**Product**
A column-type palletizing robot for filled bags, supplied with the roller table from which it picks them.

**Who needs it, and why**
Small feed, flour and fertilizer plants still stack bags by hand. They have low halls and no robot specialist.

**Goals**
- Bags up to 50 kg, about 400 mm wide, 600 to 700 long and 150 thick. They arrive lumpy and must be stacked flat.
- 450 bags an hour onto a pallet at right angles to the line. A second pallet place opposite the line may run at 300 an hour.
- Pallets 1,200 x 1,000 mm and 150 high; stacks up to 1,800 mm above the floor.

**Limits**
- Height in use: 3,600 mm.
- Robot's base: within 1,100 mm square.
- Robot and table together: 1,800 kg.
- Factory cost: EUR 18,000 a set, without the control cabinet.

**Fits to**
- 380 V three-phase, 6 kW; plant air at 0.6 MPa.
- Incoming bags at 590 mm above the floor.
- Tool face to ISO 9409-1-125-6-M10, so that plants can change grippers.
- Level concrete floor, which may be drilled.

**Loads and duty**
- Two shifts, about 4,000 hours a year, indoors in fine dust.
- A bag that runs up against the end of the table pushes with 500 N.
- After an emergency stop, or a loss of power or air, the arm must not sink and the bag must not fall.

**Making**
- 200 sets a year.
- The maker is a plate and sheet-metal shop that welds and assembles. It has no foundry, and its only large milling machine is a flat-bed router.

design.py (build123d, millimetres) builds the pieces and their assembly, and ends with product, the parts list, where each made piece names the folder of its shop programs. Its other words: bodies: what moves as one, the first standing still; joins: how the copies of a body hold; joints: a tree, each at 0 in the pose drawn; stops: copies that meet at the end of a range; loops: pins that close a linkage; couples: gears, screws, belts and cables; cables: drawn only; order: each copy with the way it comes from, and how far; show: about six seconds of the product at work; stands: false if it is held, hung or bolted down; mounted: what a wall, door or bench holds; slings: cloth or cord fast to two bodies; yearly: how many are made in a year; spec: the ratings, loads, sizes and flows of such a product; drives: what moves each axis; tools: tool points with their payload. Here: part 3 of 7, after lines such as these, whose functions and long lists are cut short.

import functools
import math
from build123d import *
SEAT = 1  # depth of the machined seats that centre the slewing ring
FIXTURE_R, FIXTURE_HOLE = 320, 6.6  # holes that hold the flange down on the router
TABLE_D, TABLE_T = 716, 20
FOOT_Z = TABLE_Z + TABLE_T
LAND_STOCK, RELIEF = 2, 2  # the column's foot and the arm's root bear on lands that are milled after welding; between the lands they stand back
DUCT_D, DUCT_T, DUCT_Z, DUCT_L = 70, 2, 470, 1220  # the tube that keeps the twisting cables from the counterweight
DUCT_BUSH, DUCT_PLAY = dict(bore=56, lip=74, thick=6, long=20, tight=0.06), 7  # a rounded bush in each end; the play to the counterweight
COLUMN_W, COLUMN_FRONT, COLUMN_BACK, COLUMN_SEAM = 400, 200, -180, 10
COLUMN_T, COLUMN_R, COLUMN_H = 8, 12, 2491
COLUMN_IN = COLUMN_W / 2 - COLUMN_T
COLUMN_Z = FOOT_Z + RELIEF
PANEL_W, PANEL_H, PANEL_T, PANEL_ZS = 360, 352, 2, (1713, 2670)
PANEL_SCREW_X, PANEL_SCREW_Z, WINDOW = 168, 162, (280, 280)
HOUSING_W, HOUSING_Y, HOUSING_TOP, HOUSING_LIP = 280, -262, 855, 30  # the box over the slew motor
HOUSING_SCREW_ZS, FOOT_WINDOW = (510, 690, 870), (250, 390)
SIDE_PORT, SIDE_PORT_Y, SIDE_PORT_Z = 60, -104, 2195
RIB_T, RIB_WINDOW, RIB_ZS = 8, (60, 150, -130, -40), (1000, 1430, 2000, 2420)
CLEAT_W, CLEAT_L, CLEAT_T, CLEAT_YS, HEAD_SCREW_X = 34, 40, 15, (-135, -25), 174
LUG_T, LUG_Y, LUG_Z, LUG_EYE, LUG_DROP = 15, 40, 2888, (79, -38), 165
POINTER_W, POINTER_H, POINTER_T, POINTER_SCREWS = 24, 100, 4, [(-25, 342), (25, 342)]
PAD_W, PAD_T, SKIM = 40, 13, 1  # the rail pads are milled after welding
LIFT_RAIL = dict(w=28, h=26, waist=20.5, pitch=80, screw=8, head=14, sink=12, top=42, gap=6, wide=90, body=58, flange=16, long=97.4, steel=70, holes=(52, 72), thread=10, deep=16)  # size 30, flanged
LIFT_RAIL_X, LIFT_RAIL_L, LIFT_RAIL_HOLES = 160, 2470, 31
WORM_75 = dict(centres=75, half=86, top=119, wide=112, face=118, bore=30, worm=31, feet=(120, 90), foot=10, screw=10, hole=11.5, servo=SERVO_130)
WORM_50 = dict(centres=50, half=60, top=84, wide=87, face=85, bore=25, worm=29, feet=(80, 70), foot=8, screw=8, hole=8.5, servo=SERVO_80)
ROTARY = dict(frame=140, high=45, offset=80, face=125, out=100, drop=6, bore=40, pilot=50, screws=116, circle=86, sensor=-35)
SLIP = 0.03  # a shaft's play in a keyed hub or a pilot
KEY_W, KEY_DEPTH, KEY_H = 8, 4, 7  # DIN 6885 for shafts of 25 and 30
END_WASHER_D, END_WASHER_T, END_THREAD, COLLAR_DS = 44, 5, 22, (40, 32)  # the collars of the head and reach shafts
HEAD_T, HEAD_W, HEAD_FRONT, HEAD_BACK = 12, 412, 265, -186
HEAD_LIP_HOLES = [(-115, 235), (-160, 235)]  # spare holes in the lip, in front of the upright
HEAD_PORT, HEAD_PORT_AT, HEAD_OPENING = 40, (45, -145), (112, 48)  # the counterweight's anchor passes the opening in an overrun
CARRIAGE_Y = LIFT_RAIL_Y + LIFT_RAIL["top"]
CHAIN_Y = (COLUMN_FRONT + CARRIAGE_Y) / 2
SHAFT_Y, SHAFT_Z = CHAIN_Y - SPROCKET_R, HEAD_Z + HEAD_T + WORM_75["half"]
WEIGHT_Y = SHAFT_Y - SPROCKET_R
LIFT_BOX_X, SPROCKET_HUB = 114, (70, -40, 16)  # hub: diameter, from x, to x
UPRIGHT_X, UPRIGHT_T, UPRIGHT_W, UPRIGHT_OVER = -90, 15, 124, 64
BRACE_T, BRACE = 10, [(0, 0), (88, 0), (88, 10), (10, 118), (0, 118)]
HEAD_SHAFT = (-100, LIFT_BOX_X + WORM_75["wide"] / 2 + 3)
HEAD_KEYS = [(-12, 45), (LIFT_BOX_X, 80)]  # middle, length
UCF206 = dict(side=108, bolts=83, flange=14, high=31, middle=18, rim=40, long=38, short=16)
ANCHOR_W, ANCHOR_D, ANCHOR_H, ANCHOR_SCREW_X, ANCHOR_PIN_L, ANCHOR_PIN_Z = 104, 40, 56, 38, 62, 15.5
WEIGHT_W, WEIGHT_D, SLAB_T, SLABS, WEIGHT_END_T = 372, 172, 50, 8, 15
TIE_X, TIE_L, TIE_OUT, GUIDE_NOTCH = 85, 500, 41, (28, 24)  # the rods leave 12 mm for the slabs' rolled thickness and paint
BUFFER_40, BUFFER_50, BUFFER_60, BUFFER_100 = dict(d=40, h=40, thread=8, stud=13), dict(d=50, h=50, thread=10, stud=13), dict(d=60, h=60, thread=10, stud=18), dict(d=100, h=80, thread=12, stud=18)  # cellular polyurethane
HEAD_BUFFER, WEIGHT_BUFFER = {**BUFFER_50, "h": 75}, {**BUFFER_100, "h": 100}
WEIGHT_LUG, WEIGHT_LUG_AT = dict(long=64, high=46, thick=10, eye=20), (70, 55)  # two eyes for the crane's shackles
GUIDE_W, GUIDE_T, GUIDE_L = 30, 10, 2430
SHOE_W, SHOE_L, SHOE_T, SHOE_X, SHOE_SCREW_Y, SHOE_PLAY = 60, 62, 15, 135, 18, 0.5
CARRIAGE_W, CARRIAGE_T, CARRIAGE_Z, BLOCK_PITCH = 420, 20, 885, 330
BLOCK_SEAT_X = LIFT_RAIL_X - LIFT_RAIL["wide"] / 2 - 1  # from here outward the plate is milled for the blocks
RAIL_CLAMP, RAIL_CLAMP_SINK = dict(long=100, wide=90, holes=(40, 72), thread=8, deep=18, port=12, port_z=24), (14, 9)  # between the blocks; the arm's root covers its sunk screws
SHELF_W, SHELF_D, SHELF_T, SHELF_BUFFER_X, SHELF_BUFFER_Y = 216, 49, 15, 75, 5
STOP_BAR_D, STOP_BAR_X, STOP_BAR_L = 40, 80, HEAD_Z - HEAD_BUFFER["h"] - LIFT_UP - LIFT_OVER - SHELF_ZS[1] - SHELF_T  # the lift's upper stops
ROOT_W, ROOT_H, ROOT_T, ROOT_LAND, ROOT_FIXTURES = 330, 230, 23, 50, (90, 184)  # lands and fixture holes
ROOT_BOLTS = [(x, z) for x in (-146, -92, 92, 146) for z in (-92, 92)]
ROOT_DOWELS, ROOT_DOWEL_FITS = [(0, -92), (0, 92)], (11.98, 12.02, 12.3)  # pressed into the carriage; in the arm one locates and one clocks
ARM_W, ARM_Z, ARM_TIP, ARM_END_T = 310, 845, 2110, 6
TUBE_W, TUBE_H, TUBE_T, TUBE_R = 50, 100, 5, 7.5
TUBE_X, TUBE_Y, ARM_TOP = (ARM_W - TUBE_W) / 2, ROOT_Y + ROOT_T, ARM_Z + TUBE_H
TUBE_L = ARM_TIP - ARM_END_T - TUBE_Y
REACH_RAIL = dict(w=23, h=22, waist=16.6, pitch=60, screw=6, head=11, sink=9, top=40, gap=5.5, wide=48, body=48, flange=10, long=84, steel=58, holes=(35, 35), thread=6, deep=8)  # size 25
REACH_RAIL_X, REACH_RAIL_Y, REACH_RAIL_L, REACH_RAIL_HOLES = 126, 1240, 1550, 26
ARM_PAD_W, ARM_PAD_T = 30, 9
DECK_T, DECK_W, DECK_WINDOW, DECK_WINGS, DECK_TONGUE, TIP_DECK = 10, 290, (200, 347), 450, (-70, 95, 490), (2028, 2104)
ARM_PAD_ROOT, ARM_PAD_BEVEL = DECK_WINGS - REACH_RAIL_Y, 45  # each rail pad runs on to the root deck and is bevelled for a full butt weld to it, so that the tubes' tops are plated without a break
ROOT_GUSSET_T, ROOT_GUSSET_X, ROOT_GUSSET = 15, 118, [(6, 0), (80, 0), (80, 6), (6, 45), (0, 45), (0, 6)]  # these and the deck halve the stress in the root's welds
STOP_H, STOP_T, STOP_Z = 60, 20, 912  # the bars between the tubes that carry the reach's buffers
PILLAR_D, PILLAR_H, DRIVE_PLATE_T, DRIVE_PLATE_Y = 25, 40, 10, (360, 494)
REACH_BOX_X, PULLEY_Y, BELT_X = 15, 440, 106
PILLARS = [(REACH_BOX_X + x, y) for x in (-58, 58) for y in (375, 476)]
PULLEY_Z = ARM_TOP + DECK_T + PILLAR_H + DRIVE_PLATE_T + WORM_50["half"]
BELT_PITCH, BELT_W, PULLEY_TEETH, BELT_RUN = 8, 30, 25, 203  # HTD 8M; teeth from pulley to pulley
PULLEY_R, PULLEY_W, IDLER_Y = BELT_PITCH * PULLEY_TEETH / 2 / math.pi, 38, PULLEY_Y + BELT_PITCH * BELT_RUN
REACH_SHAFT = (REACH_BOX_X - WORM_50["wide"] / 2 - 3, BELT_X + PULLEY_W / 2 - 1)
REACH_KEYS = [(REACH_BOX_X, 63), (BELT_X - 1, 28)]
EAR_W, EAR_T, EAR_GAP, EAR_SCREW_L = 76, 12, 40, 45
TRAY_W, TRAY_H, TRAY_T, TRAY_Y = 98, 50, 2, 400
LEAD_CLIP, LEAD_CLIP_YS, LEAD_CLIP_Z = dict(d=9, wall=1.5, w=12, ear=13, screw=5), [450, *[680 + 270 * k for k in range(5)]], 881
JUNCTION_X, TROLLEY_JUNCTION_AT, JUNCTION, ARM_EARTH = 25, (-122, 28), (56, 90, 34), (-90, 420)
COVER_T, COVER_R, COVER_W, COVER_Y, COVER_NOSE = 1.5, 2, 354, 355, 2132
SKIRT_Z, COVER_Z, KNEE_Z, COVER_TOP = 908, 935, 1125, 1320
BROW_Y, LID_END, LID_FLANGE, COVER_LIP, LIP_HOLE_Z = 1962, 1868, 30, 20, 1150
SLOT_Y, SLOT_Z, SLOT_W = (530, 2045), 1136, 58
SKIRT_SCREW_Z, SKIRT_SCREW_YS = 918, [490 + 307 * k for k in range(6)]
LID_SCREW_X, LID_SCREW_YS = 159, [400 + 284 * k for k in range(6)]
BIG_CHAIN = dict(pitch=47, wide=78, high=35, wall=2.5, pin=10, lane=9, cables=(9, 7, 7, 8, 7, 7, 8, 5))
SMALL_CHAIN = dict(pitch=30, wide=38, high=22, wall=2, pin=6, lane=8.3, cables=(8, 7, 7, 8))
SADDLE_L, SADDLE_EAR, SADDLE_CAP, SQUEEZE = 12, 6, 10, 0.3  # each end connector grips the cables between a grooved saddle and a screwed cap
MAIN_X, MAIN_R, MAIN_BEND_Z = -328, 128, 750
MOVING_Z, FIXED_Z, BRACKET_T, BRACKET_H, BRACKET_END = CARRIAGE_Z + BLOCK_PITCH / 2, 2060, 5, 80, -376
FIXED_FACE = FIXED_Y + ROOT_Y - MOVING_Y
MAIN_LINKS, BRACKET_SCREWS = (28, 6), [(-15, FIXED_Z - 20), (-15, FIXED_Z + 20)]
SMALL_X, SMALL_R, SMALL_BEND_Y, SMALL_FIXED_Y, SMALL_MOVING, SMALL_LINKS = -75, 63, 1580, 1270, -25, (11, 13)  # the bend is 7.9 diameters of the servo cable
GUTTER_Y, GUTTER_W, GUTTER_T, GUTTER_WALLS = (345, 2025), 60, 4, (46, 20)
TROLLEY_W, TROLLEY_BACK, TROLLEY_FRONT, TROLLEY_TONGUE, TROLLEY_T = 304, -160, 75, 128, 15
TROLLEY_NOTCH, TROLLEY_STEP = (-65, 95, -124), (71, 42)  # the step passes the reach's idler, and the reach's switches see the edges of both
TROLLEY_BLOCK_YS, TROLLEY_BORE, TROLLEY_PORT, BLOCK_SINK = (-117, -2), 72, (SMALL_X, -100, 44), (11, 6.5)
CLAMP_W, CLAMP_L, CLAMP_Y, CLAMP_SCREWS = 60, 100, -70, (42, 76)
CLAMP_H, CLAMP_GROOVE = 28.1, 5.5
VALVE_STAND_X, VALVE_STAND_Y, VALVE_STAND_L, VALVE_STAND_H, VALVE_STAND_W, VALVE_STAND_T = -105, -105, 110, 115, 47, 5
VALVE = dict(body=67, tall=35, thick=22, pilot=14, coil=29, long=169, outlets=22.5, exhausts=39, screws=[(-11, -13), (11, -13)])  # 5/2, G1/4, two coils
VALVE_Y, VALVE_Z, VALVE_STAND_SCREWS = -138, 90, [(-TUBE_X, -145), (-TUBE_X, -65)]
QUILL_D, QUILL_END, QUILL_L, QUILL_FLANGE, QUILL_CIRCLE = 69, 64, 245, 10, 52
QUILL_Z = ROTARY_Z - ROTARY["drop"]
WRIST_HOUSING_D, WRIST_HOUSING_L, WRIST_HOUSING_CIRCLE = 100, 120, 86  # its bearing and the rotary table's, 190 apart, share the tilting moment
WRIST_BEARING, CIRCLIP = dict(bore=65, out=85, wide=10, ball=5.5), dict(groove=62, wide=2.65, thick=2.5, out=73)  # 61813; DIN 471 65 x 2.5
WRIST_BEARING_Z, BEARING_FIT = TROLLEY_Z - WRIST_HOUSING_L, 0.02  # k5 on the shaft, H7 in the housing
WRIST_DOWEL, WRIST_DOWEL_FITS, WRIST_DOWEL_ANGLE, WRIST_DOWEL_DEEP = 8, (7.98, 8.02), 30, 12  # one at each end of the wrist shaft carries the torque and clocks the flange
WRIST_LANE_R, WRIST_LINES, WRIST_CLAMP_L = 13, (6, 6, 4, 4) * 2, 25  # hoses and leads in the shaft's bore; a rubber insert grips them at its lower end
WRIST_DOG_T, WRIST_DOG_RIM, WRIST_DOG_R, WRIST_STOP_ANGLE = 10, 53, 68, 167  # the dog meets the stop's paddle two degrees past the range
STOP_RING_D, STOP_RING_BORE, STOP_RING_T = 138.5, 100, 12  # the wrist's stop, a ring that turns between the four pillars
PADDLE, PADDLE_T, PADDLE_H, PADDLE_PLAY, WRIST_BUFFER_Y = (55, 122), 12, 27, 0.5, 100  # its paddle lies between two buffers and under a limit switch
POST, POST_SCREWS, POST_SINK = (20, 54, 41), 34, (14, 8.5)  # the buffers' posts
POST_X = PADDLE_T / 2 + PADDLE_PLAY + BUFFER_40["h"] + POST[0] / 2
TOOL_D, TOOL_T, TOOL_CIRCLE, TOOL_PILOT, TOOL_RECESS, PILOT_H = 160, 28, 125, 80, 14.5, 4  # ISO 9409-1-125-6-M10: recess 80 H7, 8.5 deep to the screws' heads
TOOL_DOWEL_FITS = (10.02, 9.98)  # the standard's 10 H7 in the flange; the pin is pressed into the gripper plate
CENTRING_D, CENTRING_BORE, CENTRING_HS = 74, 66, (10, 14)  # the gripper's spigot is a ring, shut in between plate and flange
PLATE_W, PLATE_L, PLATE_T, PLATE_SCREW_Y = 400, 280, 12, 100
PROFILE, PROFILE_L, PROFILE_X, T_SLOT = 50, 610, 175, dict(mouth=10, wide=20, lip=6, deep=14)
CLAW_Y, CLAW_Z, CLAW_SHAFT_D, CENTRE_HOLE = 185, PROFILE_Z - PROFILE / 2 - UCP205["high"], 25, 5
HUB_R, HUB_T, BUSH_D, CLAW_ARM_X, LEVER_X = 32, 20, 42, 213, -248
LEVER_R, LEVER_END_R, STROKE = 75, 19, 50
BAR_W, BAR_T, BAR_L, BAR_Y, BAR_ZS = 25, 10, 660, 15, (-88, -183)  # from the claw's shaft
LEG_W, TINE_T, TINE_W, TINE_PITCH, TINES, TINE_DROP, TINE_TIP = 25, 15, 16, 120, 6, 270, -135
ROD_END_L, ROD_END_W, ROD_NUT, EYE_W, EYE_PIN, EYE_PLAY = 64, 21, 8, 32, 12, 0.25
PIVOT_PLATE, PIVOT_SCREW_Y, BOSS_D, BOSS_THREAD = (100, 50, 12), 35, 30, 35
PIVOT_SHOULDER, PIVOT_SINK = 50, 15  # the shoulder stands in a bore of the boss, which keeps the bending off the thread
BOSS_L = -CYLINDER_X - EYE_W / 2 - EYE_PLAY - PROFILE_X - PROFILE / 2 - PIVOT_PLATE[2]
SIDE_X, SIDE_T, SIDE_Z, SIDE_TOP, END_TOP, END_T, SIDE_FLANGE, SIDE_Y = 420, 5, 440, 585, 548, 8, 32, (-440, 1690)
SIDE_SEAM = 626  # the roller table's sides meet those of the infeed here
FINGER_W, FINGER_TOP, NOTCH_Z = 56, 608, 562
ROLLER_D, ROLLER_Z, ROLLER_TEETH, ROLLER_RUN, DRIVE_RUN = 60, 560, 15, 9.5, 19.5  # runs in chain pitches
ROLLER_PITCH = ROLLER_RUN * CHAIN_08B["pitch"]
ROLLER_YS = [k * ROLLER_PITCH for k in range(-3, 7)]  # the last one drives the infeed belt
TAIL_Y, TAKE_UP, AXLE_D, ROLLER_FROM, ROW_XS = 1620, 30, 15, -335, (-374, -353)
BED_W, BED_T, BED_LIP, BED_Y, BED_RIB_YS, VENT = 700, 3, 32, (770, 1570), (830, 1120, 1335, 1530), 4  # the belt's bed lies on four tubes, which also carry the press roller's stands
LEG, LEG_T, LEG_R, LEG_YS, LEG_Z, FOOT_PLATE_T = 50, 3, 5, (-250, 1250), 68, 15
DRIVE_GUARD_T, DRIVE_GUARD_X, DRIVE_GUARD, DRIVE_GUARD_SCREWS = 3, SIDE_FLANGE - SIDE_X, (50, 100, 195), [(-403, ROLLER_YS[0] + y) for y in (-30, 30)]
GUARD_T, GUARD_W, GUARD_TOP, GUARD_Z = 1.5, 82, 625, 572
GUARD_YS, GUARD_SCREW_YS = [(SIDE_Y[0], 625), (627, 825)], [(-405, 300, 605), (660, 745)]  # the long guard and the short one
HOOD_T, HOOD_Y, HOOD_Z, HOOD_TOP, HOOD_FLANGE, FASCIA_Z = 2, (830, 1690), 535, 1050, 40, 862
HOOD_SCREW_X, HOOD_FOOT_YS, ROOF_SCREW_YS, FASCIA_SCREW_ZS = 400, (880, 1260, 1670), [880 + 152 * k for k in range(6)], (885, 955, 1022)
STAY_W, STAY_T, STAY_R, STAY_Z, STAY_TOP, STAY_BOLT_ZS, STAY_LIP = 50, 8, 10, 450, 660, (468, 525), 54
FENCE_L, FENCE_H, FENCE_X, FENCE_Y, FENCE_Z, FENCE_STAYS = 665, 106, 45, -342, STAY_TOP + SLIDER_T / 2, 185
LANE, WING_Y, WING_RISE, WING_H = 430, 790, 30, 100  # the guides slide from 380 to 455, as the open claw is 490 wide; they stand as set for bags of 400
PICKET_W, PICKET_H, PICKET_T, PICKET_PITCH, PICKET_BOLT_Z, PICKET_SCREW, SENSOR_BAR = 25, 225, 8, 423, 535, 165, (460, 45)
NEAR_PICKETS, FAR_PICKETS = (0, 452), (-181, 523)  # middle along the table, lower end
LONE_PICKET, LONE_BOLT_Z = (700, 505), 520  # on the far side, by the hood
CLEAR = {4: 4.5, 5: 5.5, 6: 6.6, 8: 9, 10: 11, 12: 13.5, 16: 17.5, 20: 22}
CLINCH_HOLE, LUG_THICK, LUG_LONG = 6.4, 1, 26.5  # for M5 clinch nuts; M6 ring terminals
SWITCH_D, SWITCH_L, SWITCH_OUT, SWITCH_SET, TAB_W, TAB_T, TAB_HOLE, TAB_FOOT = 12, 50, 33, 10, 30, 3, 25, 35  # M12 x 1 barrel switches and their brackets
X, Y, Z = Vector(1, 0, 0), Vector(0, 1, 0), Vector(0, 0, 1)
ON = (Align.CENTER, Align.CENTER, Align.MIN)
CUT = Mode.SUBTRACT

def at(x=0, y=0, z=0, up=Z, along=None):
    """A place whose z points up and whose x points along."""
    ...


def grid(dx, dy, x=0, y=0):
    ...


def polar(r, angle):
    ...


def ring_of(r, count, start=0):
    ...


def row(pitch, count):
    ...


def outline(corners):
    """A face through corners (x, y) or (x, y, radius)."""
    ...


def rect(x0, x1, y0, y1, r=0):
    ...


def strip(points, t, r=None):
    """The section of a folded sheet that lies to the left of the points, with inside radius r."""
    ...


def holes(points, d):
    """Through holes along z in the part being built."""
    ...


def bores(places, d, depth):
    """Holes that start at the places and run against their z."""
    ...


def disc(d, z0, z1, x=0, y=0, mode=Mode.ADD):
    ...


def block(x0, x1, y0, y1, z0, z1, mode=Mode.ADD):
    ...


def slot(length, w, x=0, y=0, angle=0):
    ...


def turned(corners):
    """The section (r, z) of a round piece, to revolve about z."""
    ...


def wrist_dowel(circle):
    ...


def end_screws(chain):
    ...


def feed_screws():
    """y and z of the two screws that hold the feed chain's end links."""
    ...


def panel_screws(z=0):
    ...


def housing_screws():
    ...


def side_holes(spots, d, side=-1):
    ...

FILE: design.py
def make_column_rear():
    w, back = COLUMN_W / 2, at(0, COLUMN_BACK, -COLUMN_Z, -Y)
    with BuildPart() as half:
        extrude(strip([(-w, COLUMN_SEAM), (-w, COLUMN_BACK), (w, COLUMN_BACK), (w, COLUMN_SEAM)], COLUMN_T, COLUMN_R), COLUMN_H)
        for z in PANEL_ZS:
            extrude(back * rect(-WINDOW[0] / 2, WINDOW[0] / 2, z - WINDOW[1] / 2, z + WINDOW[1] / 2, 20), -COLUMN_T, mode=CUT)
        extrude(back * rect(-FOOT_WINDOW[0] / 2, FOOT_WINDOW[0] / 2, FOOT_Z - 20, FOOT_Z + FOOT_WINDOW[1], 20), -COLUMN_T, mode=CUT)
        bores([back * Pos(x, z) for x, z in [s for z in PANEL_ZS for s in panel_screws(z)] + housing_screws()], 6, COLUMN_T)
        side_holes([(SIDE_PORT_Y, SIDE_PORT_Z)], SIDE_PORT)
        side_holes(BRACKET_SCREWS, 8)
        side_holes(feed_screws()[1:], 6)
    return half.part


def make_rib():
    """It spans the rear half, with a seat for the cable duct and a window on each side."""
    w, back, (x0, x1, y0, y1) = COLUMN_IN, COLUMN_BACK + COLUMN_T, RIB_WINDOW
    half = [(w, 0), (w, back + 18), (w - 18, back)]
    with BuildPart() as rib:
        extrude(outline(half + [(-x, y) for x, y in half[::-1]]), RIB_T)
        Hole(DUCT_D / 2)
        for side in (-1, 1):
            extrude(rect(side * x0, side * x1, y0, y1, 20), RIB_T, mode=CUT)
    return rib.part


def make_cleat():
    wall = COLUMN_IN - HEAD_SCREW_X
    with BuildPart() as cleat:
        extrude(outline([(wall, -CLEAT_L / 2), (wall, CLEAT_L / 2), (wall - CLEAT_W, CLEAT_L / 2, 8), (wall - CLEAT_W, -CLEAT_L / 2, 8)]), CLEAT_T)
        Hole(6)
    return cleat.part


def make_lifting_lug():
    with BuildPart() as lug:
        extrude(outline([(0, 0), (0, -LUG_DROP), (175, 0, 38)]), LUG_T)
        holes([LUG_EYE], 40)
    return lug.part


def rail_pad(w, t, length, rail, count):
    with BuildPart() as pad:
        Box(length, w, t, align=ON)
        holes([(x, 0) for x in row(rail["pitch"], count)], rail["screw"])
    return pad.part


def make_lift_pad():
    return rail_pad(PAD_W, PAD_T, LIFT_RAIL_L, LIFT_RAIL, LIFT_RAIL_HOLES)


def make_weight_guide():
    with BuildPart() as guide:
        Box(GUIDE_W, GUIDE_T, GUIDE_L, align=ON)
    return guide.part


def make_rear_panel():
    with BuildPart() as panel:
        extrude(rect(-PANEL_W / 2, PANEL_W / 2, -PANEL_H / 2, PANEL_H / 2, 3), PANEL_T)
        holes(panel_screws(), CLEAR[6])
    return panel.part


def make_foot_cover():
    """z = 0 is the turntable's face, y = 0 the column's back."""
    w, lip, deep, t = HOUSING_W / 2, PANEL_W / 2, HOUSING_Y - COLUMN_BACK, PANEL_T
    with BuildPart() as cover:
        extrude(Pos(0, 0, 1) * strip([(-lip, -t), (-w, -t), (-w, deep), (w, deep), (w, -t), (lip, -t)], t), HOUSING_TOP - t - FOOT_Z - 1)
        bores([at(x, 0, z - FOOT_Z, Y) for x, z in housing_screws() if z < HOUSING_TOP], CLEAR[6], t)
    return cover.part


def make_foot_lid():
    """z = 0 is its top, y = 0 the column's back."""
    w, t = HOUSING_W / 2, PANEL_T
    with BuildPart() as lid:
        extrude(Plane.YZ * strip([(HOUSING_Y - COLUMN_BACK, -t), (0, -t), (0, HOUSING_LIP)], t), w, both=True)
        block(-PANEL_W / 2, PANEL_W / 2, -t, 0, 2 * t, HOUSING_LIP)
        bores([at(x, 0, z - HOUSING_TOP, Y) for x, z in housing_screws() if z > HOUSING_TOP], CLEAR[6], t)
    return lid.part


def make_pointer():
    """It lies on the turntable's face and hangs over its edge."""
    edge, t, w = TABLE_D / 2 + POINTER_T, POINTER_T, POINTER_W / 2
    with BuildPart() as pointer:
        extrude(Plane.YZ * strip([(edge - 30, 0), (edge, 0), (edge, -POINTER_H + 30)], t), w, both=True)
        extrude(rect(-35, 35, edge - 30, edge - 10, 3), t)
        extrude(at(0, edge, 0, -Y) * outline([(-w, 30 - POINTER_H), (0, -POINTER_H - 6, 2), (w, 30 - POINTER_H)]), -t)
        holes(POINTER_SCREWS, CLEAR[5])
    return pointer.part


def make_fixed_bracket():
    """x = 0 is the column's side, y = 0 the face that the chain's end is screwed to."""
    t = BRACKET_T
    with BuildPart() as bracket:
        extrude(strip([(0, -55), (0, t), (BRACKET_END + COLUMN_W / 2, t)], t), BRACKET_H / 2, both=True)
        bores([at(0, y - FIXED_FACE, z - FIXED_Z, X) for y, z in BRACKET_SCREWS], CLEAR[8], t)
        bores([at(MAIN_X + COLUMN_W / 2 + x, t, z, Y) for x, z in end_screws(BIG_CHAIN)], 5, t)
    return bracket.part


# ================================================================ head and counterweight
def head_screws():
    return [(x, y) for x in row(2 * HEAD_SCREW_X, 2) for y in CLEAT_YS]


def lift_box_feet():
    return grid(*WORM_75["feet"][::-1], LIFT_BOX_X, SHAFT_Y)


def make_head_plate():
    w, (a, b) = HEAD_W / 2, HEAD_OPENING
    half = [(32, COLUMN_FRONT + 5, 6), (32, HEAD_FRONT, 6), (w, HEAD_FRONT, 10), (w, HEAD_BACK, 15)]
    with BuildPart() as plate:
        extrude(outline(half + [(-c[0], *c[1:]) for c in half[::-1]]), HEAD_T)
        extrude(Pos(0, round(WEIGHT_Y)) * rect(-a / 2, a / 2, -b / 2, b / 2, 8), HEAD_T, mode=CUT)
        holes([HEAD_PORT_AT], HEAD_PORT)
        holes(head_screws(), CLEAR[12])
        holes(HEAD_LIP_HOLES, CLEAR[8])
        holes(lift_box_feet(), WORM_75["screw"])
    return plate.part


def make_upright():
    w, axis = UPRIGHT_W / 2, WORM_75["half"]
    with BuildPart() as upright:
        extrude(outline([(-w, 0), (w, 0), (w, axis + UPRIGHT_OVER, 35), (-w, axis + UPRIGHT_OVER, 35)]), UPRIGHT_T)
        holes([(0, axis)], 44)
        holes(grid(UCF206["bolts"], UCF206["bolts"], y=axis), 10)
    return upright.part


def make_brace():
    with BuildPart() as brace:
        extrude(outline(BRACE), BRACE_T)
    return brace.part


def shaft_section(d, ends, collar, collar_d):
    (z0, z1), (c0, c1), r = ends, collar, (d - SLIP) / 2
    return [(0, z0), (r - 1, z0), (r, z0 + 1), (r, c0), (collar_d / 2, c0), (collar_d / 2, c1), (r, c1), (r, z1 - 1), (r - 1, z1), (0, z1)]


def keyed_shaft(d, ends, collar, collar_d, keys, tapped):
    """Along z, with keyways on +y and an M10 thread in the ends that are named."""
    with BuildPart() as shaft:
        revolve(turned(shaft_section(d, ends, collar, collar_d)), Axis.Z)
        for middle, length in keys:
            extrude(at(0, d / 2 - KEY_DEPTH, middle, Y, Z) * slot(length, KEY_W), 2 * KEY_DEPTH, mode=CUT)
        bores([at(z=ends[k], up=(-Z, Z)[k]) for k in tapped], 10, END_THREAD)
    return shaft.part


HEAD_COLLAR = (SPROCKET_HUB[2], LIFT_BOX_X - WORM_75["wide"] / 2 - 4)
REACH_COLLAR = (REACH_BOX_X + WORM_50["wide"] / 2 + 4, BELT_X - PULLEY_W / 2)


def make_head_shaft():
    return keyed_shaft(WORM_75["bore"], HEAD_SHAFT, HEAD_COLLAR, COLLAR_DS[0], HEAD_KEYS, [1])


def weight_outline():
    """With a notch at each end for its guide, and a scallop that passes the cable duct."""
    w, d, (deep, wide) = WEIGHT_W / 2, WEIGHT_D / 2, GUIDE_NOTCH
    half = [(w, -d, 10), (w, -wide / 2, 3), (w - deep, -wide / 2, 6), (w - deep, wide / 2, 6), (w, wide / 2, 3), (w, d, 10)]
    with BuildSketch(mode=Mode.PRIVATE) as sketch:
        add(outline(half + [(-c[0], *c[1:]) for c in half[::-1]]))
        with Locations((0, -round(WEIGHT_Y))):
            Circle(DUCT_D / 2 + DUCT_PLAY, mode=CUT)
    return sketch.face()


def make_weight_slab():
    with BuildPart() as slab:
        extrude(weight_outline(), SLAB_T)
        holes([(x, 0) for x in row(2 * TIE_X, 2)], CLEAR[16])
    return slab.part


def make_weight_end():
    with BuildPart() as plate:
        extrude(weight_outline(), WEIGHT_END_T)
        holes([(x, 0) for x in row(2 * TIE_X, 2)], CLEAR[16])
        holes([(x, 0) for x in row(2 * ANCHOR_SCREW_X, 2)], 12)
        holes(grid(2 * SHOE_X, 2 * SHOE_SCREW_Y), 8)
    return plate.part


def make_weight_lug():
    w, h, eye = WEIGHT_LUG["long"] / 2, WEIGHT_LUG["high"], WEIGHT_LUG["eye"]
    with BuildPart() as lug:
        extrude(outline([(-w, 0), (w, 0), (w - 8, h, 20), (8 - w, h, 20)]), WEIGHT_LUG["thick"])
        holes([(0, h / 2)], eye)
    return lug.part


def make_shoe():
    root, n = COLUMN_IN - GUIDE_W - SHOE_X - 2 * SHOE_PLAY, GUIDE_T / 2 + SHOE_PLAY
    half = [(root, n, 1.5), (SHOE_W - 15, n, 2), (SHOE_W - 15, SHOE_L / 2, 5), (-15, SHOE_L / 2, 5)]
    with BuildPart() as shoe:
        extrude(outline(half + [(x, -y, r) for x, y, r in half[::-1]]), SHOE_T)
        holes([(0, y) for y in row(2 * SHOE_SCREW_Y, 2)], CLEAR[8])
    return shoe.part


# ================================================================ carriage and arm
def lift_block_screws():
    return [s for x, z in grid(2 * LIFT_RAIL_X, BLOCK_PITCH) for s in grid(*LIFT_RAIL["holes"][::-1], x, z)]


def rail_clamp_screws():
    return [s for x in row(2 * LIFT_RAIL_X, 2) for s in grid(*RAIL_CLAMP["holes"][::-1], x)]


def bracket_screws():
    """The two block screws that hold the cable chain's bracket too."""
    return [(x, z) for x, z in lift_block_screws() if x < -LIFT_RAIL_X and z > 0]


def make_carriage_plate():
    w = CARRIAGE_W / 2
    with BuildPart() as plate:
        extrude(rect(-w, w, -w, w, 14), CARRIAGE_T)
        for side in (-1, 1):
            block(side * BLOCK_SEAT_X, side * w, -w, w, CARRIAGE_T - SEAT, CARRIAGE_T, CUT)
        holes(lift_block_screws(), CLEAR[10])
        holes(rail_clamp_screws(), CLEAR[8])
        bores([at(x, z, 0, -Z) for x, z in rail_clamp_screws()], *RAIL_CLAMP_SINK)
        holes(ROOT_BOLTS, 16)
        holes(ROOT_DOWELS, ROOT_DOWEL_FITS[0])
    return plate.part


def shelf_buffers():
    return [(x, SHELF_BUFFER_Y) for x in row(SHELF_BUFFER_X, 3)]


def make_shelf():
    """The lower one carries the buffers, the upper one the chain's take-up screws."""
    w, front = SHELF_W / 2, CARRIAGE_Y - SEAT - CHAIN_Y
    with BuildPart() as shelf:
        extrude(outline([(-w, front), (-w, front - SHELF_D, 6), (w, front - SHELF_D, 6), (w, front)]), SHELF_T)
        holes([(x, 0) for x in row(2 * ANCHOR_SCREW_X, 2)], 12)
        holes(shelf_buffers(), BUFFER_50["thread"])
    return shelf.part


def make_stop_bar():
    with BuildPart() as bar:
        disc(STOP_BAR_D, 0, STOP_BAR_L)
        bores([at(z=STOP_BAR_L)], HEAD_BUFFER["thread"], HEAD_BUFFER["stud"] + 5)
    return bar.part


def make_moving_bracket():
    with BuildPart() as bracket:
        extrude(rect(BRACKET_END, -LIFT_RAIL_X - 20, -BRACKET_H / 2, BRACKET_H / 2, 6), BRACKET_T)
        holes([(x, z - BLOCK_PITCH / 2) for x, z in bracket_screws()], CLEAR[10])
        holes([(MAIN_X + x, z) for x, z in end_screws(BIG_CHAIN)], 5)
    return bracket.part

def make_root_plate():
    """The tubes are welded on at z = 0; two lands bear on the carriage."""
    with BuildPart() as plate:
        extrude(rect(-ROOT_W / 2, ROOT_W / 2, -ROOT_H / 2, ROOT_H / 2, 10), ROOT_T)
        block(-ROOT_W / 2, ROOT_W / 2, ROOT_LAND - ROOT_H / 2, ROOT_H / 2 - ROOT_LAND, ROOT_T - RELIEF, ROOT_T, CUT)
        holes(grid(*ROOT_FIXTURES), FIXTURE_HOLE)
        holes(ROOT_BOLTS, CLEAR[16])
        holes(ROOT_DOWELS[:1], ROOT_DOWEL_FITS[1])
        holes(ROOT_DOWELS[1:], ROOT_DOWEL_FITS[2])
        holes([(x, z) for z, x in junction_screws(y=JUNCTION_X)], 5)
    return plate.part


def make_root_gusset():
    with BuildPart() as gusset:
        extrude(outline(ROOT_GUSSET), ROOT_GUSSET_T)
    return gusset.part


def make_arm_tube(side):
    """Along y from the root; the cover's screws go into the wall on that side."""
    w, h = TUBE_W / 2, TUBE_H / 2
    with BuildPart() as tube:
        extrude(Plane.XZ * rect(-w, w, -h, h, TUBE_R), TUBE_L, dir=Y)
        extrude(Plane.XZ * rect(TUBE_T - w, w - TUBE_T, TUBE_T - h, h - TUBE_T, TUBE_R - TUBE_T), TUBE_L, dir=Y, mode=CUT)
        bores([at(side * w, y - TUBE_Y, SKIRT_SCREW_Z - ARM_Z - h, X * side) for y in SKIRT_SCREW_YS], 5, TUBE_T)
        if side > 0:
            bores([at(-w, y - TUBE_Y, LEAD_CLIP_Z - ARM_Z - h, -X) for y in LEAD_CLIP_YS], LEAD_CLIP["screw"], TUBE_T)
    return tube.part


def make_arm_end():
    with BuildPart() as plate:
        extrude(rect(-ARM_W / 2, ARM_W / 2, 0, TUBE_H, 3), ARM_END_T)
        holes([(0, SKIRT_SCREW_Z - ARM_Z)], 5)
    return plate.part


def make_reach_pad():
    """x = 0 is the middle of its rail; the weld to the root deck fills the bevel."""
    end, shoulder = REACH_RAIL_L / 2, ARM_PAD_ROOT + ARM_PAD_T * math.tan(math.radians(ARM_PAD_BEVEL))
    with BuildPart() as pad:
        extrude(Plane.XZ * outline([(ARM_PAD_ROOT, 0), (end, 0), (end, ARM_PAD_T), (shoulder, ARM_PAD_T)]), ARM_PAD_W / 2, both=True)
        holes([(x, 0) for x in row(REACH_RAIL["pitch"], REACH_RAIL_HOLES)], REACH_RAIL["screw"])
    return pad.part


def junction_screws(x=0, y=0):
    return [(x, y + dy) for dy in row(JUNCTION[1] - 14, 2)]


def make_root_deck():
    """It ties the tubes' tops to the root plate; the cables go down through its window, and its tongue carries the reach's drive."""
    w, (wide, window), (x0, x1, end) = DECK_W / 2, DECK_WINDOW, DECK_TONGUE
    corner = w - REACH_RAIL_X - ARM_PAD_W / 2  # the front edge is straight across the rail pads
    with BuildPart() as deck:
        extrude(outline([(-w, TUBE_Y), (-wide / 2, TUBE_Y), (-wide / 2, window, 10), (wide / 2, window, 10), (wide / 2, TUBE_Y), (w, TUBE_Y),
                         (w, DECK_WINGS, corner), (x1, DECK_WINGS, 10), (x1, end, 5), (x0, end, 5), (x0, DECK_WINGS, 10), (-w, DECK_WINGS, corner)]), DECK_T)
        holes(PILLARS, 10)
        holes([ARM_EARTH], 6)
    return deck.part


def make_tip_deck():
    with BuildPart() as deck:
        extrude(rect(-DECK_W / 2, DECK_W / 2, 0, TIP_DECK[1] - TIP_DECK[0], 5), DECK_T)
    return deck.part


def make_stop_lug():
    w = TUBE_X - TUBE_W / 2
    with BuildPart() as lug:
        extrude(rect(-w, w, -STOP_H / 2, STOP_H / 2), STOP_T)
        Hole(BUFFER_60["thread"] / 2)
    return lug.part


def make_idler_ear():
    w, axis = EAR_W / 2, PULLEY_Z - ARM_TOP - DECK_T
    with BuildPart() as ear:
        extrude(outline([(-w, 0), (w, 0), (w, axis + w, 30), (-w, axis + w, 30)]), EAR_T)
        extrude(slot(CLEAR[12] + 16, CLEAR[12], 0, axis), EAR_T, mode=CUT)
        bores([at(-w, axis, EAR_T / 2, -X)], 6, w)  # a screw pushes the axle along the slot and tightens the belt
    return ear.part


def make_pillar():
    with BuildPart() as pillar:
        disc(PILLAR_D, 0, PILLAR_H)
        Hole(CLEAR[10] / 2)
    return pillar.part


def reach_box_feet():
    return grid(*WORM_50["feet"][::-1], REACH_BOX_X, PULLEY_Y)


def make_drive_plate():
    with BuildPart() as plate:
        extrude(rect(REACH_BOX_X - 74, REACH_BOX_X + 74, *DRIVE_PLATE_Y, 10), DRIVE_PLATE_T)
        holes(PILLARS, CLEAR[10])
        holes(reach_box_feet(), WORM_50["screw"])
    return plate.part


def make_reach_shaft():
    return keyed_shaft(WORM_50["bore"], REACH_SHAFT, REACH_COLLAR, COLLAR_DS[1], REACH_KEYS, [0, 1])


def make_tray():
    with BuildPart() as tray:
        extrude(Plane.XZ * strip([(-TRAY_W, TRAY_H), (-TRAY_W, 0), (0, 0), (0, TRAY_H)], TRAY_T), ARM_TIP - TRAY_Y, dir=Y)
    return tray.part


def make_gutter():
    """The trough that the trolley's cables and their chain lie in; z = 0 is its floor, x = 0 the tube's inner wall."""
    t, (outer, inner) = GUTTER_T, GUTTER_WALLS
    with BuildPart() as gutter:
        extrude(Plane.XZ * strip([(0, outer - t), (0, -t), (GUTTER_W, -t), (GUTTER_W, inner - t)], t), GUTTER_Y[1] - GUTTER_Y[0], dir=Y)
        holes([(SMALL_X + TUBE_X - TUBE_W / 2 + x, SMALL_FIXED_Y - GUTTER_Y[0]) for x, _ in end_screws(SMALL_CHAIN)], 5)
    return gutter.part


# ================================================================ arm cover, in the arm's coordinates
def nose_line():
    return [(LID_END + 1, COVER_TOP), (BROW_Y, COVER_TOP), (COVER_NOSE, KNEE_Z), (COVER_NOSE, COVER_Z)]


def make_cover_side(side):
    """The wall on that side, with its lid flange, rear lip, step and skirt; the one on the -x side has the slot."""
    t, w, skirt, top = COVER_T, COVER_W / 2, ARM_W / 2 + COVER_T, COVER_TOP - COVER_T
    bend, fold = t + COVER_R, lambda points: strip([(side * x, y) for x, y in points][::side], t, COVER_R)
    start, low, high = COVER_Y + bend, COVER_Z + bend, top - bend
    wall = [(start, low), (ARM_TIP, low), (ARM_TIP, low + t), (COVER_NOSE, low + t), *nose_line()[2::-1], (LID_END + 1, high - t), (LID_END - 1, high - t), (LID_END - 1, high), (start, high)]
    with BuildPart() as panel:
        extrude(at(side * w, 0, 0, X) * outline(wall), t, dir=X * -side)
        extrude(at(0, start, 0, -Y) * fold([(w, top - 10), (w, top), (w - LID_FLANGE, top)]), LID_END - 1 - start, dir=Y)
        extrude(at(0, start, 0, -Y) * fold([(skirt, SKIRT_Z), (skirt, COVER_Z), (w, COVER_Z), (w, COVER_Z + 10)]), ARM_TIP - start, dir=Y)
        extrude(Pos(0, 0, COVER_Z + 8) * fold([(w - COVER_LIP, COVER_Y), (w, COVER_Y), (w, COVER_Y + 10)]), top - COVER_Z - 16)
        bores([at(side * skirt, y, SKIRT_SCREW_Z, X * side) for y in SKIRT_SCREW_YS], CLEAR[5], t)
        bores([at(side * LID_SCREW_X, y, top) for y in LID_SCREW_YS], CLINCH_HOLE, t)
        bores([at(side * (w - (COVER_LIP + bend) / 2), COVER_Y, LIP_HOLE_Z, -Y)], CLEAR[5], t)
        if side < 0:
            extrude(at(-w, 0, 0, X) * slot(SLOT_Y[1] - SLOT_Y[0], SLOT_W, sum(SLOT_Y) / 2, SLOT_Z), t, mode=CUT)
    return panel.part


def make_cover_nose():
    t, skirt = COVER_T, ARM_TIP + COVER_T
    with BuildPart() as nose:
        extrude(Plane.YZ * strip([(skirt, SKIRT_Z), (skirt, COVER_Z), *nose_line()[::-1]], t), COVER_W / 2 - t, both=True)
        for side in (-1, 1):  # the skirt is as wide as the arm
            block(side * ARM_W / 2, side * COVER_W, ARM_TIP - 1, skirt + 2 * t, SKIRT_Z, COVER_Z + 2 * t, CUT)
        bores([at(0, skirt, SKIRT_SCREW_Z, Y)], CLEAR[5], t)
    return nose.part


def lid_screws():
    return [(x, y) for x in row(2 * LID_SCREW_X, 2) for y in LID_SCREW_YS]


def make_cover_lid():
    with BuildPart() as lid:
        extrude(rect(COVER_T - COVER_W / 2, COVER_W / 2 - COVER_T, COVER_Y, LID_END, 2), COVER_T)
        holes(lid_screws(), CLEAR[5])
    return lid.part


# ================================================================ trolley and wrist, about the wrist axis
def trolley_blocks():
    return [(x, y) for x in row(2 * REACH_RAIL_X, 2) for y in TROLLEY_BLOCK_YS]


def trolley_block_screws():
    return [s for x, y in trolley_blocks() for s in grid(*REACH_RAIL["holes"], x, y)]


def wrist_housing_screws():
    return ring_of(WRIST_HOUSING_CIRCLE / 2, 6)


def post_screws(x=0, y=0):
    return [(x, y + dy) for dy in row(POST_SCREWS, 2)]


def make_trolley_plate():
    w, back, (x0, x1, notch), (x, step) = TROLLEY_W / 2, TROLLEY_BACK, TROLLEY_NOTCH, TROLLEY_STEP
    with BuildPart() as plate:
        extrude(outline([(-w, back, 6), (x0, back, 6), (x0, notch, 10), (x1, notch, 10), (x1, back, 6), (w, back, 6), (w, step, 6), (x, step, 10),
                         (x, TROLLEY_TONGUE, 4), (-x, TROLLEY_TONGUE, 4), (-x, TROLLEY_FRONT, 10), (-w, TROLLEY_FRONT, 6)]), TROLLEY_T)
        holes(wrist_housing_screws(), CLEAR[6])
        holes(post_screws(-POST_X, WRIST_BUFFER_Y) + post_screws(POST_X, WRIST_BUFFER_Y), 8)
        Hole(TROLLEY_BORE / 2)
        holes([TROLLEY_PORT[:2]], TROLLEY_PORT[2])
        with Locations(*[(x, y, TROLLEY_T) for x, y in trolley_block_screws()]):
            CounterBoreHole(CLEAR[6] / 2, BLOCK_SINK[0] / 2, BLOCK_SINK[1])
        holes(grid(ROTARY["screws"], ROTARY["screws"]), 8)
        holes(grid(*CLAMP_SCREWS, BELT_X, CLAMP_Y), 6)
        holes(VALVE_STAND_SCREWS + junction_screws(*TROLLEY_JUNCTION_AT), 5)
        holes([(SMALL_X + x, SMALL_MOVING) for x, _ in end_screws(SMALL_CHAIN)], 5)
    return plate.part


def make_belt_block():
    with BuildPart() as clamp:
        Box(CLAMP_W, CLAMP_L, CLAMP_H, align=ON)
        block(-BELT_W / 2 - 0.5, BELT_W / 2 + 0.5, -CLAMP_L, CLAMP_L, CLAMP_H - CLAMP_GROOVE, CLAMP_H, CUT)
        holes(grid(*CLAMP_SCREWS), CLEAR[6])
    return clamp.part


def make_valve_stand():
    w, h, spots = VALVE_STAND_W, VALVE_STAND_H, [(x - VALVE_STAND_X, y - VALVE_STAND_Y) for x, y in VALVE_STAND_SCREWS]
    with BuildPart() as stand:
        extrude(Plane.XZ * strip([(-w, 0), (0, 0), (0, h), (-w, h)], VALVE_STAND_T), VALVE_STAND_L / 2, both=True)
        holes(spots, CLEAR[5])  # the upper ones let the driver through
        bores([at(0, VALVE_Y - VALVE_STAND_Y + y, VALVE_Z + z, X) for y, z in VALVE["screws"]], 4, VALVE_STAND_T)
    return stand.part


QUILL_SHOULDER = WRIST_BEARING_Z + WRIST_BEARING["wide"] - QUILL_Z
QUILL_GROOVE = (WRIST_BEARING_Z - QUILL_Z - CIRCLIP["wide"], WRIST_BEARING_Z - QUILL_Z)


def quill_section():
    end, seat, r, flange = (QUILL_END - SLIP) / 2, (WRIST_BEARING["bore"] + BEARING_FIT) / 2, QUILL_D / 2, ROTARY["out"] / 2 - 1
    pilot, bore, lead = (ROTARY["pilot"] - SLIP) / 2, ROTARY["bore"] / 2, QUILL_GROOVE[0] - 5
    return [(bore, -QUILL_L), (end - 1, -QUILL_L), (end, 1 - QUILL_L), (end, lead - 1), (seat, lead), (seat, QUILL_SHOULDER), (r, QUILL_SHOULDER), (r, -QUILL_FLANGE),
            (flange, -QUILL_FLANGE), (flange, 0), (pilot, 0), (pilot, PILOT_H - 1), (pilot - 1, PILOT_H), (bore, PILOT_H)]


def make_wrist_shaft():
    with BuildPart() as shaft:
        revolve(turned(quill_section()), Axis.Z)
        revolve(Plane.XZ * rect(CIRCLIP["groove"] / 2, QUILL_D, *QUILL_GROOVE), Axis.Z, mode=CUT)
        bores([at(x, y) for x, y in ring_of(ROTARY["circle"] / 2, 6)], CLEAR[6], QUILL_FLANGE)
        bores([at(x, y, -QUILL_L, -Z) for x, y in ring_of(QUILL_CIRCLE / 2, 6)], 6, 14)
        bores([at(*wrist_dowel(ROTARY["circle"]))], WRIST_DOWEL_FITS[1], QUILL_FLANGE)
        bores([at(*wrist_dowel(QUILL_CIRCLE), -QUILL_L, -Z)], WRIST_DOWEL_FITS[0], WRIST_DOWEL_DEEP + 2)
        with Locations(at(*wrist_dowel(QUILL_CIRCLE), WRIST_DOWEL_DEEP + 2 - QUILL_L)):  # the drill's point
            Cylinder(3.85, 0.5, align=ON, mode=CUT)
            with Locations((0, 0, 0.5)):
                Cone(3.85, 0, 2.3, align=ON, mode=CUT)
    return shaft.part


def make_wrist_cable_clamp():
    with BuildPart() as clamp:
        disc(ROTARY["bore"] + SQUEEZE, 0, WRIST_CLAMP_L)
        for lane, d in zip(ring_of(WRIST_LANE_R, len(WRIST_LINES)), WRIST_LINES):
            holes([lane], d - SQUEEZE)
    return clamp.part


def make_wrist_dog():
    """A ring under the wrist shaft's screws, with a tab on -y whose flanks meet the paddle squarely."""
    flank = [Vector(PADDLE_T / 2, y).rotate(Axis.Z, -WRIST_STOP_ANGLE) for y in (WRIST_DOG_RIM - 8, WRIST_DOG_R)]
    half = [(flank[0].X, flank[0].Y), (flank[1].X, flank[1].Y, 2)]
    with BuildPart() as dog:
        disc(2 * WRIST_DOG_RIM, 0, WRIST_DOG_T)
        extrude(outline(half + [(-c[0], *c[1:]) for c in half[::-1]]), WRIST_DOG_T)
        Hole(QUILL_D / 2 + 0.5)
        holes(ring_of(ROTARY["circle"] / 2, 6), CLEAR[6])
        holes([wrist_dowel(ROTARY["circle"])], WRIST_DOWEL_FITS[0])
    return dog.part


def make_stop_ring():
    """Its arm on +y carries the paddle; the dog's rim keeps it down."""
    w, r = PADDLE_T / 2, STOP_RING_D / 2
    half = [(3 * w, r - 9), (w, r + 9, 8), (w, PADDLE[1])]
    with BuildPart() as ring:
        disc(STOP_RING_D, 0, STOP_RING_T)
        extrude(outline(half + [(-c[0], *c[1:]) for c in half[::-1]]), STOP_RING_T)
        Hole(STOP_RING_BORE / 2)
    return ring.part


def make_stop_paddle():
    with BuildPart() as paddle:
        extrude(outline([(PADDLE[0], 0), (PADDLE[1], 0), (PADDLE[1], PADDLE_H, 4), (PADDLE[0], PADDLE_H, 4)]), PADDLE_T)
    return paddle.part


def make_buffer_post():
    w, length, h = POST
    with BuildPart() as post:
        Box(w, length, h, align=ON)
        with Locations(*[(x, y, h) for x, y in post_screws()]):
            CounterBoreHole(CLEAR[8] / 2, POST_SINK[0] / 2, POST_SINK[1])
        bores([at(w / 2, 0, h / 2, X)], BUFFER_40["thread"], w)
    return post.part


def make_switch_plate():
    """It lies under the rotary table's two front screws, and holds the wrist's limit switch over the paddle."""
    w, screw = ROTARY["frame"] / 2, ROTARY["screws"] / 2
    half = [(screw - 14, screw - 4, 6), (screw - 10, screw - 12, 4), (w, screw - 12, 4), (w, screw + 14, 8), (14, WRIST_BUFFER_Y + 16, 10)]
    with BuildPart() as plate:
        extrude(outline(half + [(-c[0], *c[1:]) for c in half[::-1]]), TAB_T)
        holes([(x, screw) for x in (-screw, screw)], CLEAR[8])
        holes([(0, WRIST_BUFFER_Y)], SWITCH_D)  # M12 x 1
    return plate.part


def wrist_housing_section():
    """The bearing's outer ring floats in its seat."""
    r, seat, bore, deep = WRIST_HOUSING_D / 2, (WRIST_BEARING["out"] + BEARING_FIT) / 2, TROLLEY_BORE / 2, WRIST_BEARING["wide"] + 2
    return [(seat + 0.5, 0), (seat, 0.5), (seat, deep), (bore, deep), (bore, WRIST_HOUSING_L), (r, WRIST_HOUSING_L), (r, 0)]


def make_wrist_housing():
    with BuildPart() as housing:
        revolve(turned(wrist_housing_section()), Axis.Z)
        bores([at(x, y, WRIST_HOUSING_L) for x, y in wrist_housing_screws()], 6, 18)
    return housing.part


def tool_section():
    recess, bore, r, end = TOOL_PILOT / 2, ROTARY["bore"] / 2, TOOL_D / 2, QUILL_END / 2
    return [(bore, TOOL_RECESS), (recess, TOOL_RECESS), (recess, 0.5), (recess + 0.5, 0), (r - 1, 0), (r, 1), (r, TOOL_T - 1), (r - 1, TOOL_T), (end + 0.5, TOOL_T), (end, TOOL_T - 0.5), (end, TOOL_T - PILOT_H), (bore, TOOL_T - PILOT_H)]


def make_tool_flange():
    with BuildPart() as flange:
        revolve(turned(tool_section()), Axis.Z)
        holes(ring_of(QUILL_CIRCLE / 2, 6), CLEAR[6])
        holes(ring_of(TOOL_CIRCLE / 2, 6), 10)
        holes([polar(TOOL_CIRCLE / 2, 30)], TOOL_DOWEL_FITS[0])
        holes([wrist_dowel(QUILL_CIRCLE)], WRIST_DOWEL_FITS[1])
    return flange.part


# ================================================================ gripper; a claw's pieces lie about its shaft, +x outward and +y up
def make_gripper_plate():
    with BuildPart() as plate:
        extrude(rect(-PLATE_W / 2, PLATE_W / 2, -PLATE_L / 2, PLATE_L / 2, 8), PLATE_T)
        Hole(CENTRING_D / 2)
        holes(ring_of(TOOL_CIRCLE / 2, 6) + grid(2 * PROFILE_X, 2 * PLATE_SCREW_Y), CLEAR[10])
        holes([polar(TOOL_CIRCLE / 2, 30)], TOOL_DOWEL_FITS[1])
    return plate.part


def centring_section():
    """z = 0 is the gripper plate's face."""
    low, high, (down, up), bore = (CENTRING_D - SLIP) / 2, (TOOL_PILOT - SLIP) / 2, CENTRING_HS, CENTRING_BORE / 2
    return [(bore, -down), (low - 0.5, -down), (low, 0.5 - down), (low, 0), (high, 0), (high, up - 1), (high - 1, up), (bore, up)]


def make_centring_ring():
    with BuildPart() as ring:
        revolve(turned(centring_section()), Axis.Z)
    return ring.part


def profile_section():
    """A 50 x 50 profile with four slots of 10: its corners, and its five bores."""
    h, s = PROFILE / 2, T_SLOT
    half = [(h - s["deep"], s["wide"] / 2 - 3), (h - s["deep"] + 2, s["wide"] / 2), (h - s["lip"], s["wide"] / 2), (h - s["lip"], s["mouth"] / 2), (h, s["mouth"] / 2), (h, h - 2)]
    face = [(x, -y) for x, y in half[::-1]] + half
    corners = [p for x, y in ((1, 0), (0, 1), (-1, 0), (0, -1)) for p in [(x * a - y * b, y * a + x * b) for a, b in face]]
    return corners, [(0, 0, 10.2)] + [(x, y, 8) for x, y in grid(PROFILE - 15, PROFILE - 15)]


def make_profile():
    corners, voids = profile_section()
    with BuildPart() as profile:
        extrude(outline(corners), PROFILE_L / 2, both=True)
        for x, y, d in voids:
            holes([(x, y)], d)
    return profile.part


CLAW_SHAFT = (LEVER_X - HUB_T / 2, CLAW_ARM_X + HUB_T / 2)


def make_claw_shaft():
    with BuildPart() as shaft:
        disc(CLAW_SHAFT_D, *CLAW_SHAFT)
        chamfer(shaft.edges().filter_by(GeomType.CIRCLE), 1)
        with Locations(at(z=CLAW_SHAFT[0]), at(z=CLAW_SHAFT[1], up=-Z)):
            Cone(CENTRE_HOLE * math.tan(math.radians(30)), 0, CENTRE_HOLE, align=ON, mode=CUT)
    return shaft.part


def make_claw_arm():
    inner, outer, end = BAR_Y + BAR_T, BAR_Y + BAR_T + LEG_W, BAR_ZS[1] - BAR_W / 2
    with BuildPart() as arm:
        with BuildSketch():
            Circle(HUB_R)
            add(outline([polar(HUB_R, 28), (0, 0), polar(HUB_R, -85), (inner, -42, 14), (inner, end), (outer, end, 10), (outer, -25, 70)]))
            Circle(BUSH_D / 2, mode=CUT)
        extrude(amount=HUB_T)
        bores([at(outer, z, HUB_T / 2, X) for z in BAR_ZS], CLEAR[6], LEG_W)
    return arm.part


def make_lever():
    turn = math.degrees(math.acos((HUB_R - LEVER_END_R) / LEVER_R))
    (a, b), (c, d) = polar(HUB_R, turn), polar(LEVER_END_R, turn)
    with BuildPart() as lever:
        with BuildSketch():
            Circle(HUB_R)
            add(outline([(a, -b), (LEVER_R + c, -d), (LEVER_R + c, d), (a, b)]))
            with Locations((LEVER_R, 0)):
                Circle(LEVER_END_R)
            Circle(BUSH_D / 2, mode=CUT)
        extrude(amount=HUB_T)
        holes([(LEVER_R, 0)], 16)
    return lever.part


def make_tie_bar():
    with BuildPart() as bar:
        block(0, BAR_T, -BAR_W / 2, BAR_W / 2, -BAR_L / 2, BAR_L / 2)
        bores([at(BAR_T, 0, z, X) for z in row(TINE_PITCH, TINES)], CLEAR[6], BAR_T)
        bores([at(BAR_T, 0, z, X) for z in row(2 * CLAW_ARM_X, 2)], 6, BAR_T)
    return bar.part


def make_tine():
    top, ledge, back, heel = BAR_ZS[0] + BAR_W / 2, BAR_ZS[1] - BAR_W / 2, BAR_Y - TINE_W, BAR_Y + BAR_T
    with BuildPart() as tine:
        extrude(outline([(back, top, 3), (back, 20 - TINE_DROP, 10), (TINE_TIP + 45, 17 - TINE_DROP, 60), (TINE_TIP, 7 - TINE_DROP, 3), (TINE_TIP, -TINE_DROP, 3), (heel, -TINE_DROP, 20), (heel, ledge), (BAR_Y, ledge), (BAR_Y, top)]), TINE_T)
        bores([at(BAR_Y, z, TINE_T / 2, X) for z in BAR_ZS], 6, TINE_W)
    return tine.part


def make_pivot_plate():
    l, h, t = PIVOT_PLATE
    with BuildPart() as plate:
        extrude(rect(-l / 2, l / 2, -h / 2, h / 2, 4), t)
        holes([(x, 0) for x in row(2 * PIVOT_SCREW_Y, 2)], CLEAR[10])
    return plate.part


def make_pivot_boss():
    with BuildPart() as boss:
        disc(BOSS_D, 0, BOSS_L)
        bores([at(z=BOSS_L)], 10, BOSS_THREAD)
        bores([at(z=BOSS_L)], EYE_PIN + BEARING_FIT, PIVOT_SINK)
    return boss.part


# ================================================================ roller table and hood, about the table's middle line
def pickets(side):
    middle, low = NEAR_PICKETS if side < 0 else FAR_PICKETS
    return [(middle + y, low) for y in row(PICKET_PITCH, 2)]


def picket_bolts(side):
    return [(y, PICKET_BOLT_Z) for y, _ in pickets(side)] + ([(LONE_PICKET[0], LONE_BOLT_Z)] if side > 0 else [])


def side_bolts(side):
    """y and z of the bolts that hold a stay and the pickets to a side."""
    return [(WING_Y, z + WING_RISE) for z in STAY_BOLT_ZS] + picket_bolts(side)


def side_plate(side, y0, y1, top):
    """Adds a length of the table's side, with the holes that fall in it."""
    x = side * SIDE_X
    extrude(at(0, y0, 0, -Y) * strip([(x - side * SIDE_FLANGE, SIDE_Z), (x, SIDE_Z), (x, top)][::side], SIDE_T), y1 - y0, dir=Y)
    screws = [(y, HOOD_Z + 13) for y in HOOD_FOOT_YS] + [(y, GUARD_Z + 7) for ys in GUARD_SCREW_YS for y in ys if side < 0]
    for points, d in (([(y, ROLLER_Z) for y in ROLLER_YS] + side_bolts(side), CLEAR[8]), (screws, 5)):
        for y, z in points:
            if y0 < y < y1:
                bores([at(x, y, z, X * side)], d, SIDE_T)


def make_table_side(side):
    """The chain guard covers the one on the -x side; the other has notches that the opening tines pass."""
    with BuildPart() as plate:
        side_plate(side, SIDE_Y[0], SIDE_SEAM, SIDE_TOP if side < 0 else FINGER_TOP)
        if side > 0:
            for y in ROLLER_YS[:-2]:
                extrude(at(SIDE_X, 0, 0, X) * rect(y + FINGER_W / 2, y + ROLLER_PITCH - FINGER_W / 2, NOTCH_Z, FINGER_TOP + 20, 8), -SIDE_T, mode=CUT)
        else:
            bores([at(a, b, SIDE_Z, -Z) for a, b in DRIVE_GUARD_SCREWS], 5, SIDE_T)
    return plate.part


def make_infeed_side(side):
    with BuildPart() as plate:
        side_plate(side, SIDE_SEAM, SIDE_Y[1], SIDE_TOP)
        extrude(at(side * SIDE_X, 0, 0, X) * slot(TAKE_UP + CLEAR[8], CLEAR[8], TAIL_Y, ROLLER_Z), SIDE_T, dir=X * -side, mode=CUT)  # the infeed belt is tightened here
    return plate.part


def fence_stays():
    return [FENCE_X + x for x in row(2 * FENCE_STAYS, 2)]


def make_table_end():
    with BuildPart() as plate:
        extrude(rect(-SIDE_X, SIDE_X, 0, END_TOP - SIDE_Z, 2), END_T)
        holes([(x, z - SIDE_Z) for x in fence_stays() for z in STAY_BOLT_ZS], 8)
    return plate.part


def square_tube(length, vented=False):
    h = LEG / 2
    with BuildPart() as tube:
        extrude(rect(-h, h, -h, h, LEG_R), length)
        extrude(rect(LEG_T - h, h - LEG_T, LEG_T - h, h - LEG_T, LEG_R - LEG_T), length, mode=CUT)
        if vented:
            bores([at(h, 0, length / 2, X)], VENT, LEG_T)
    return tube.part
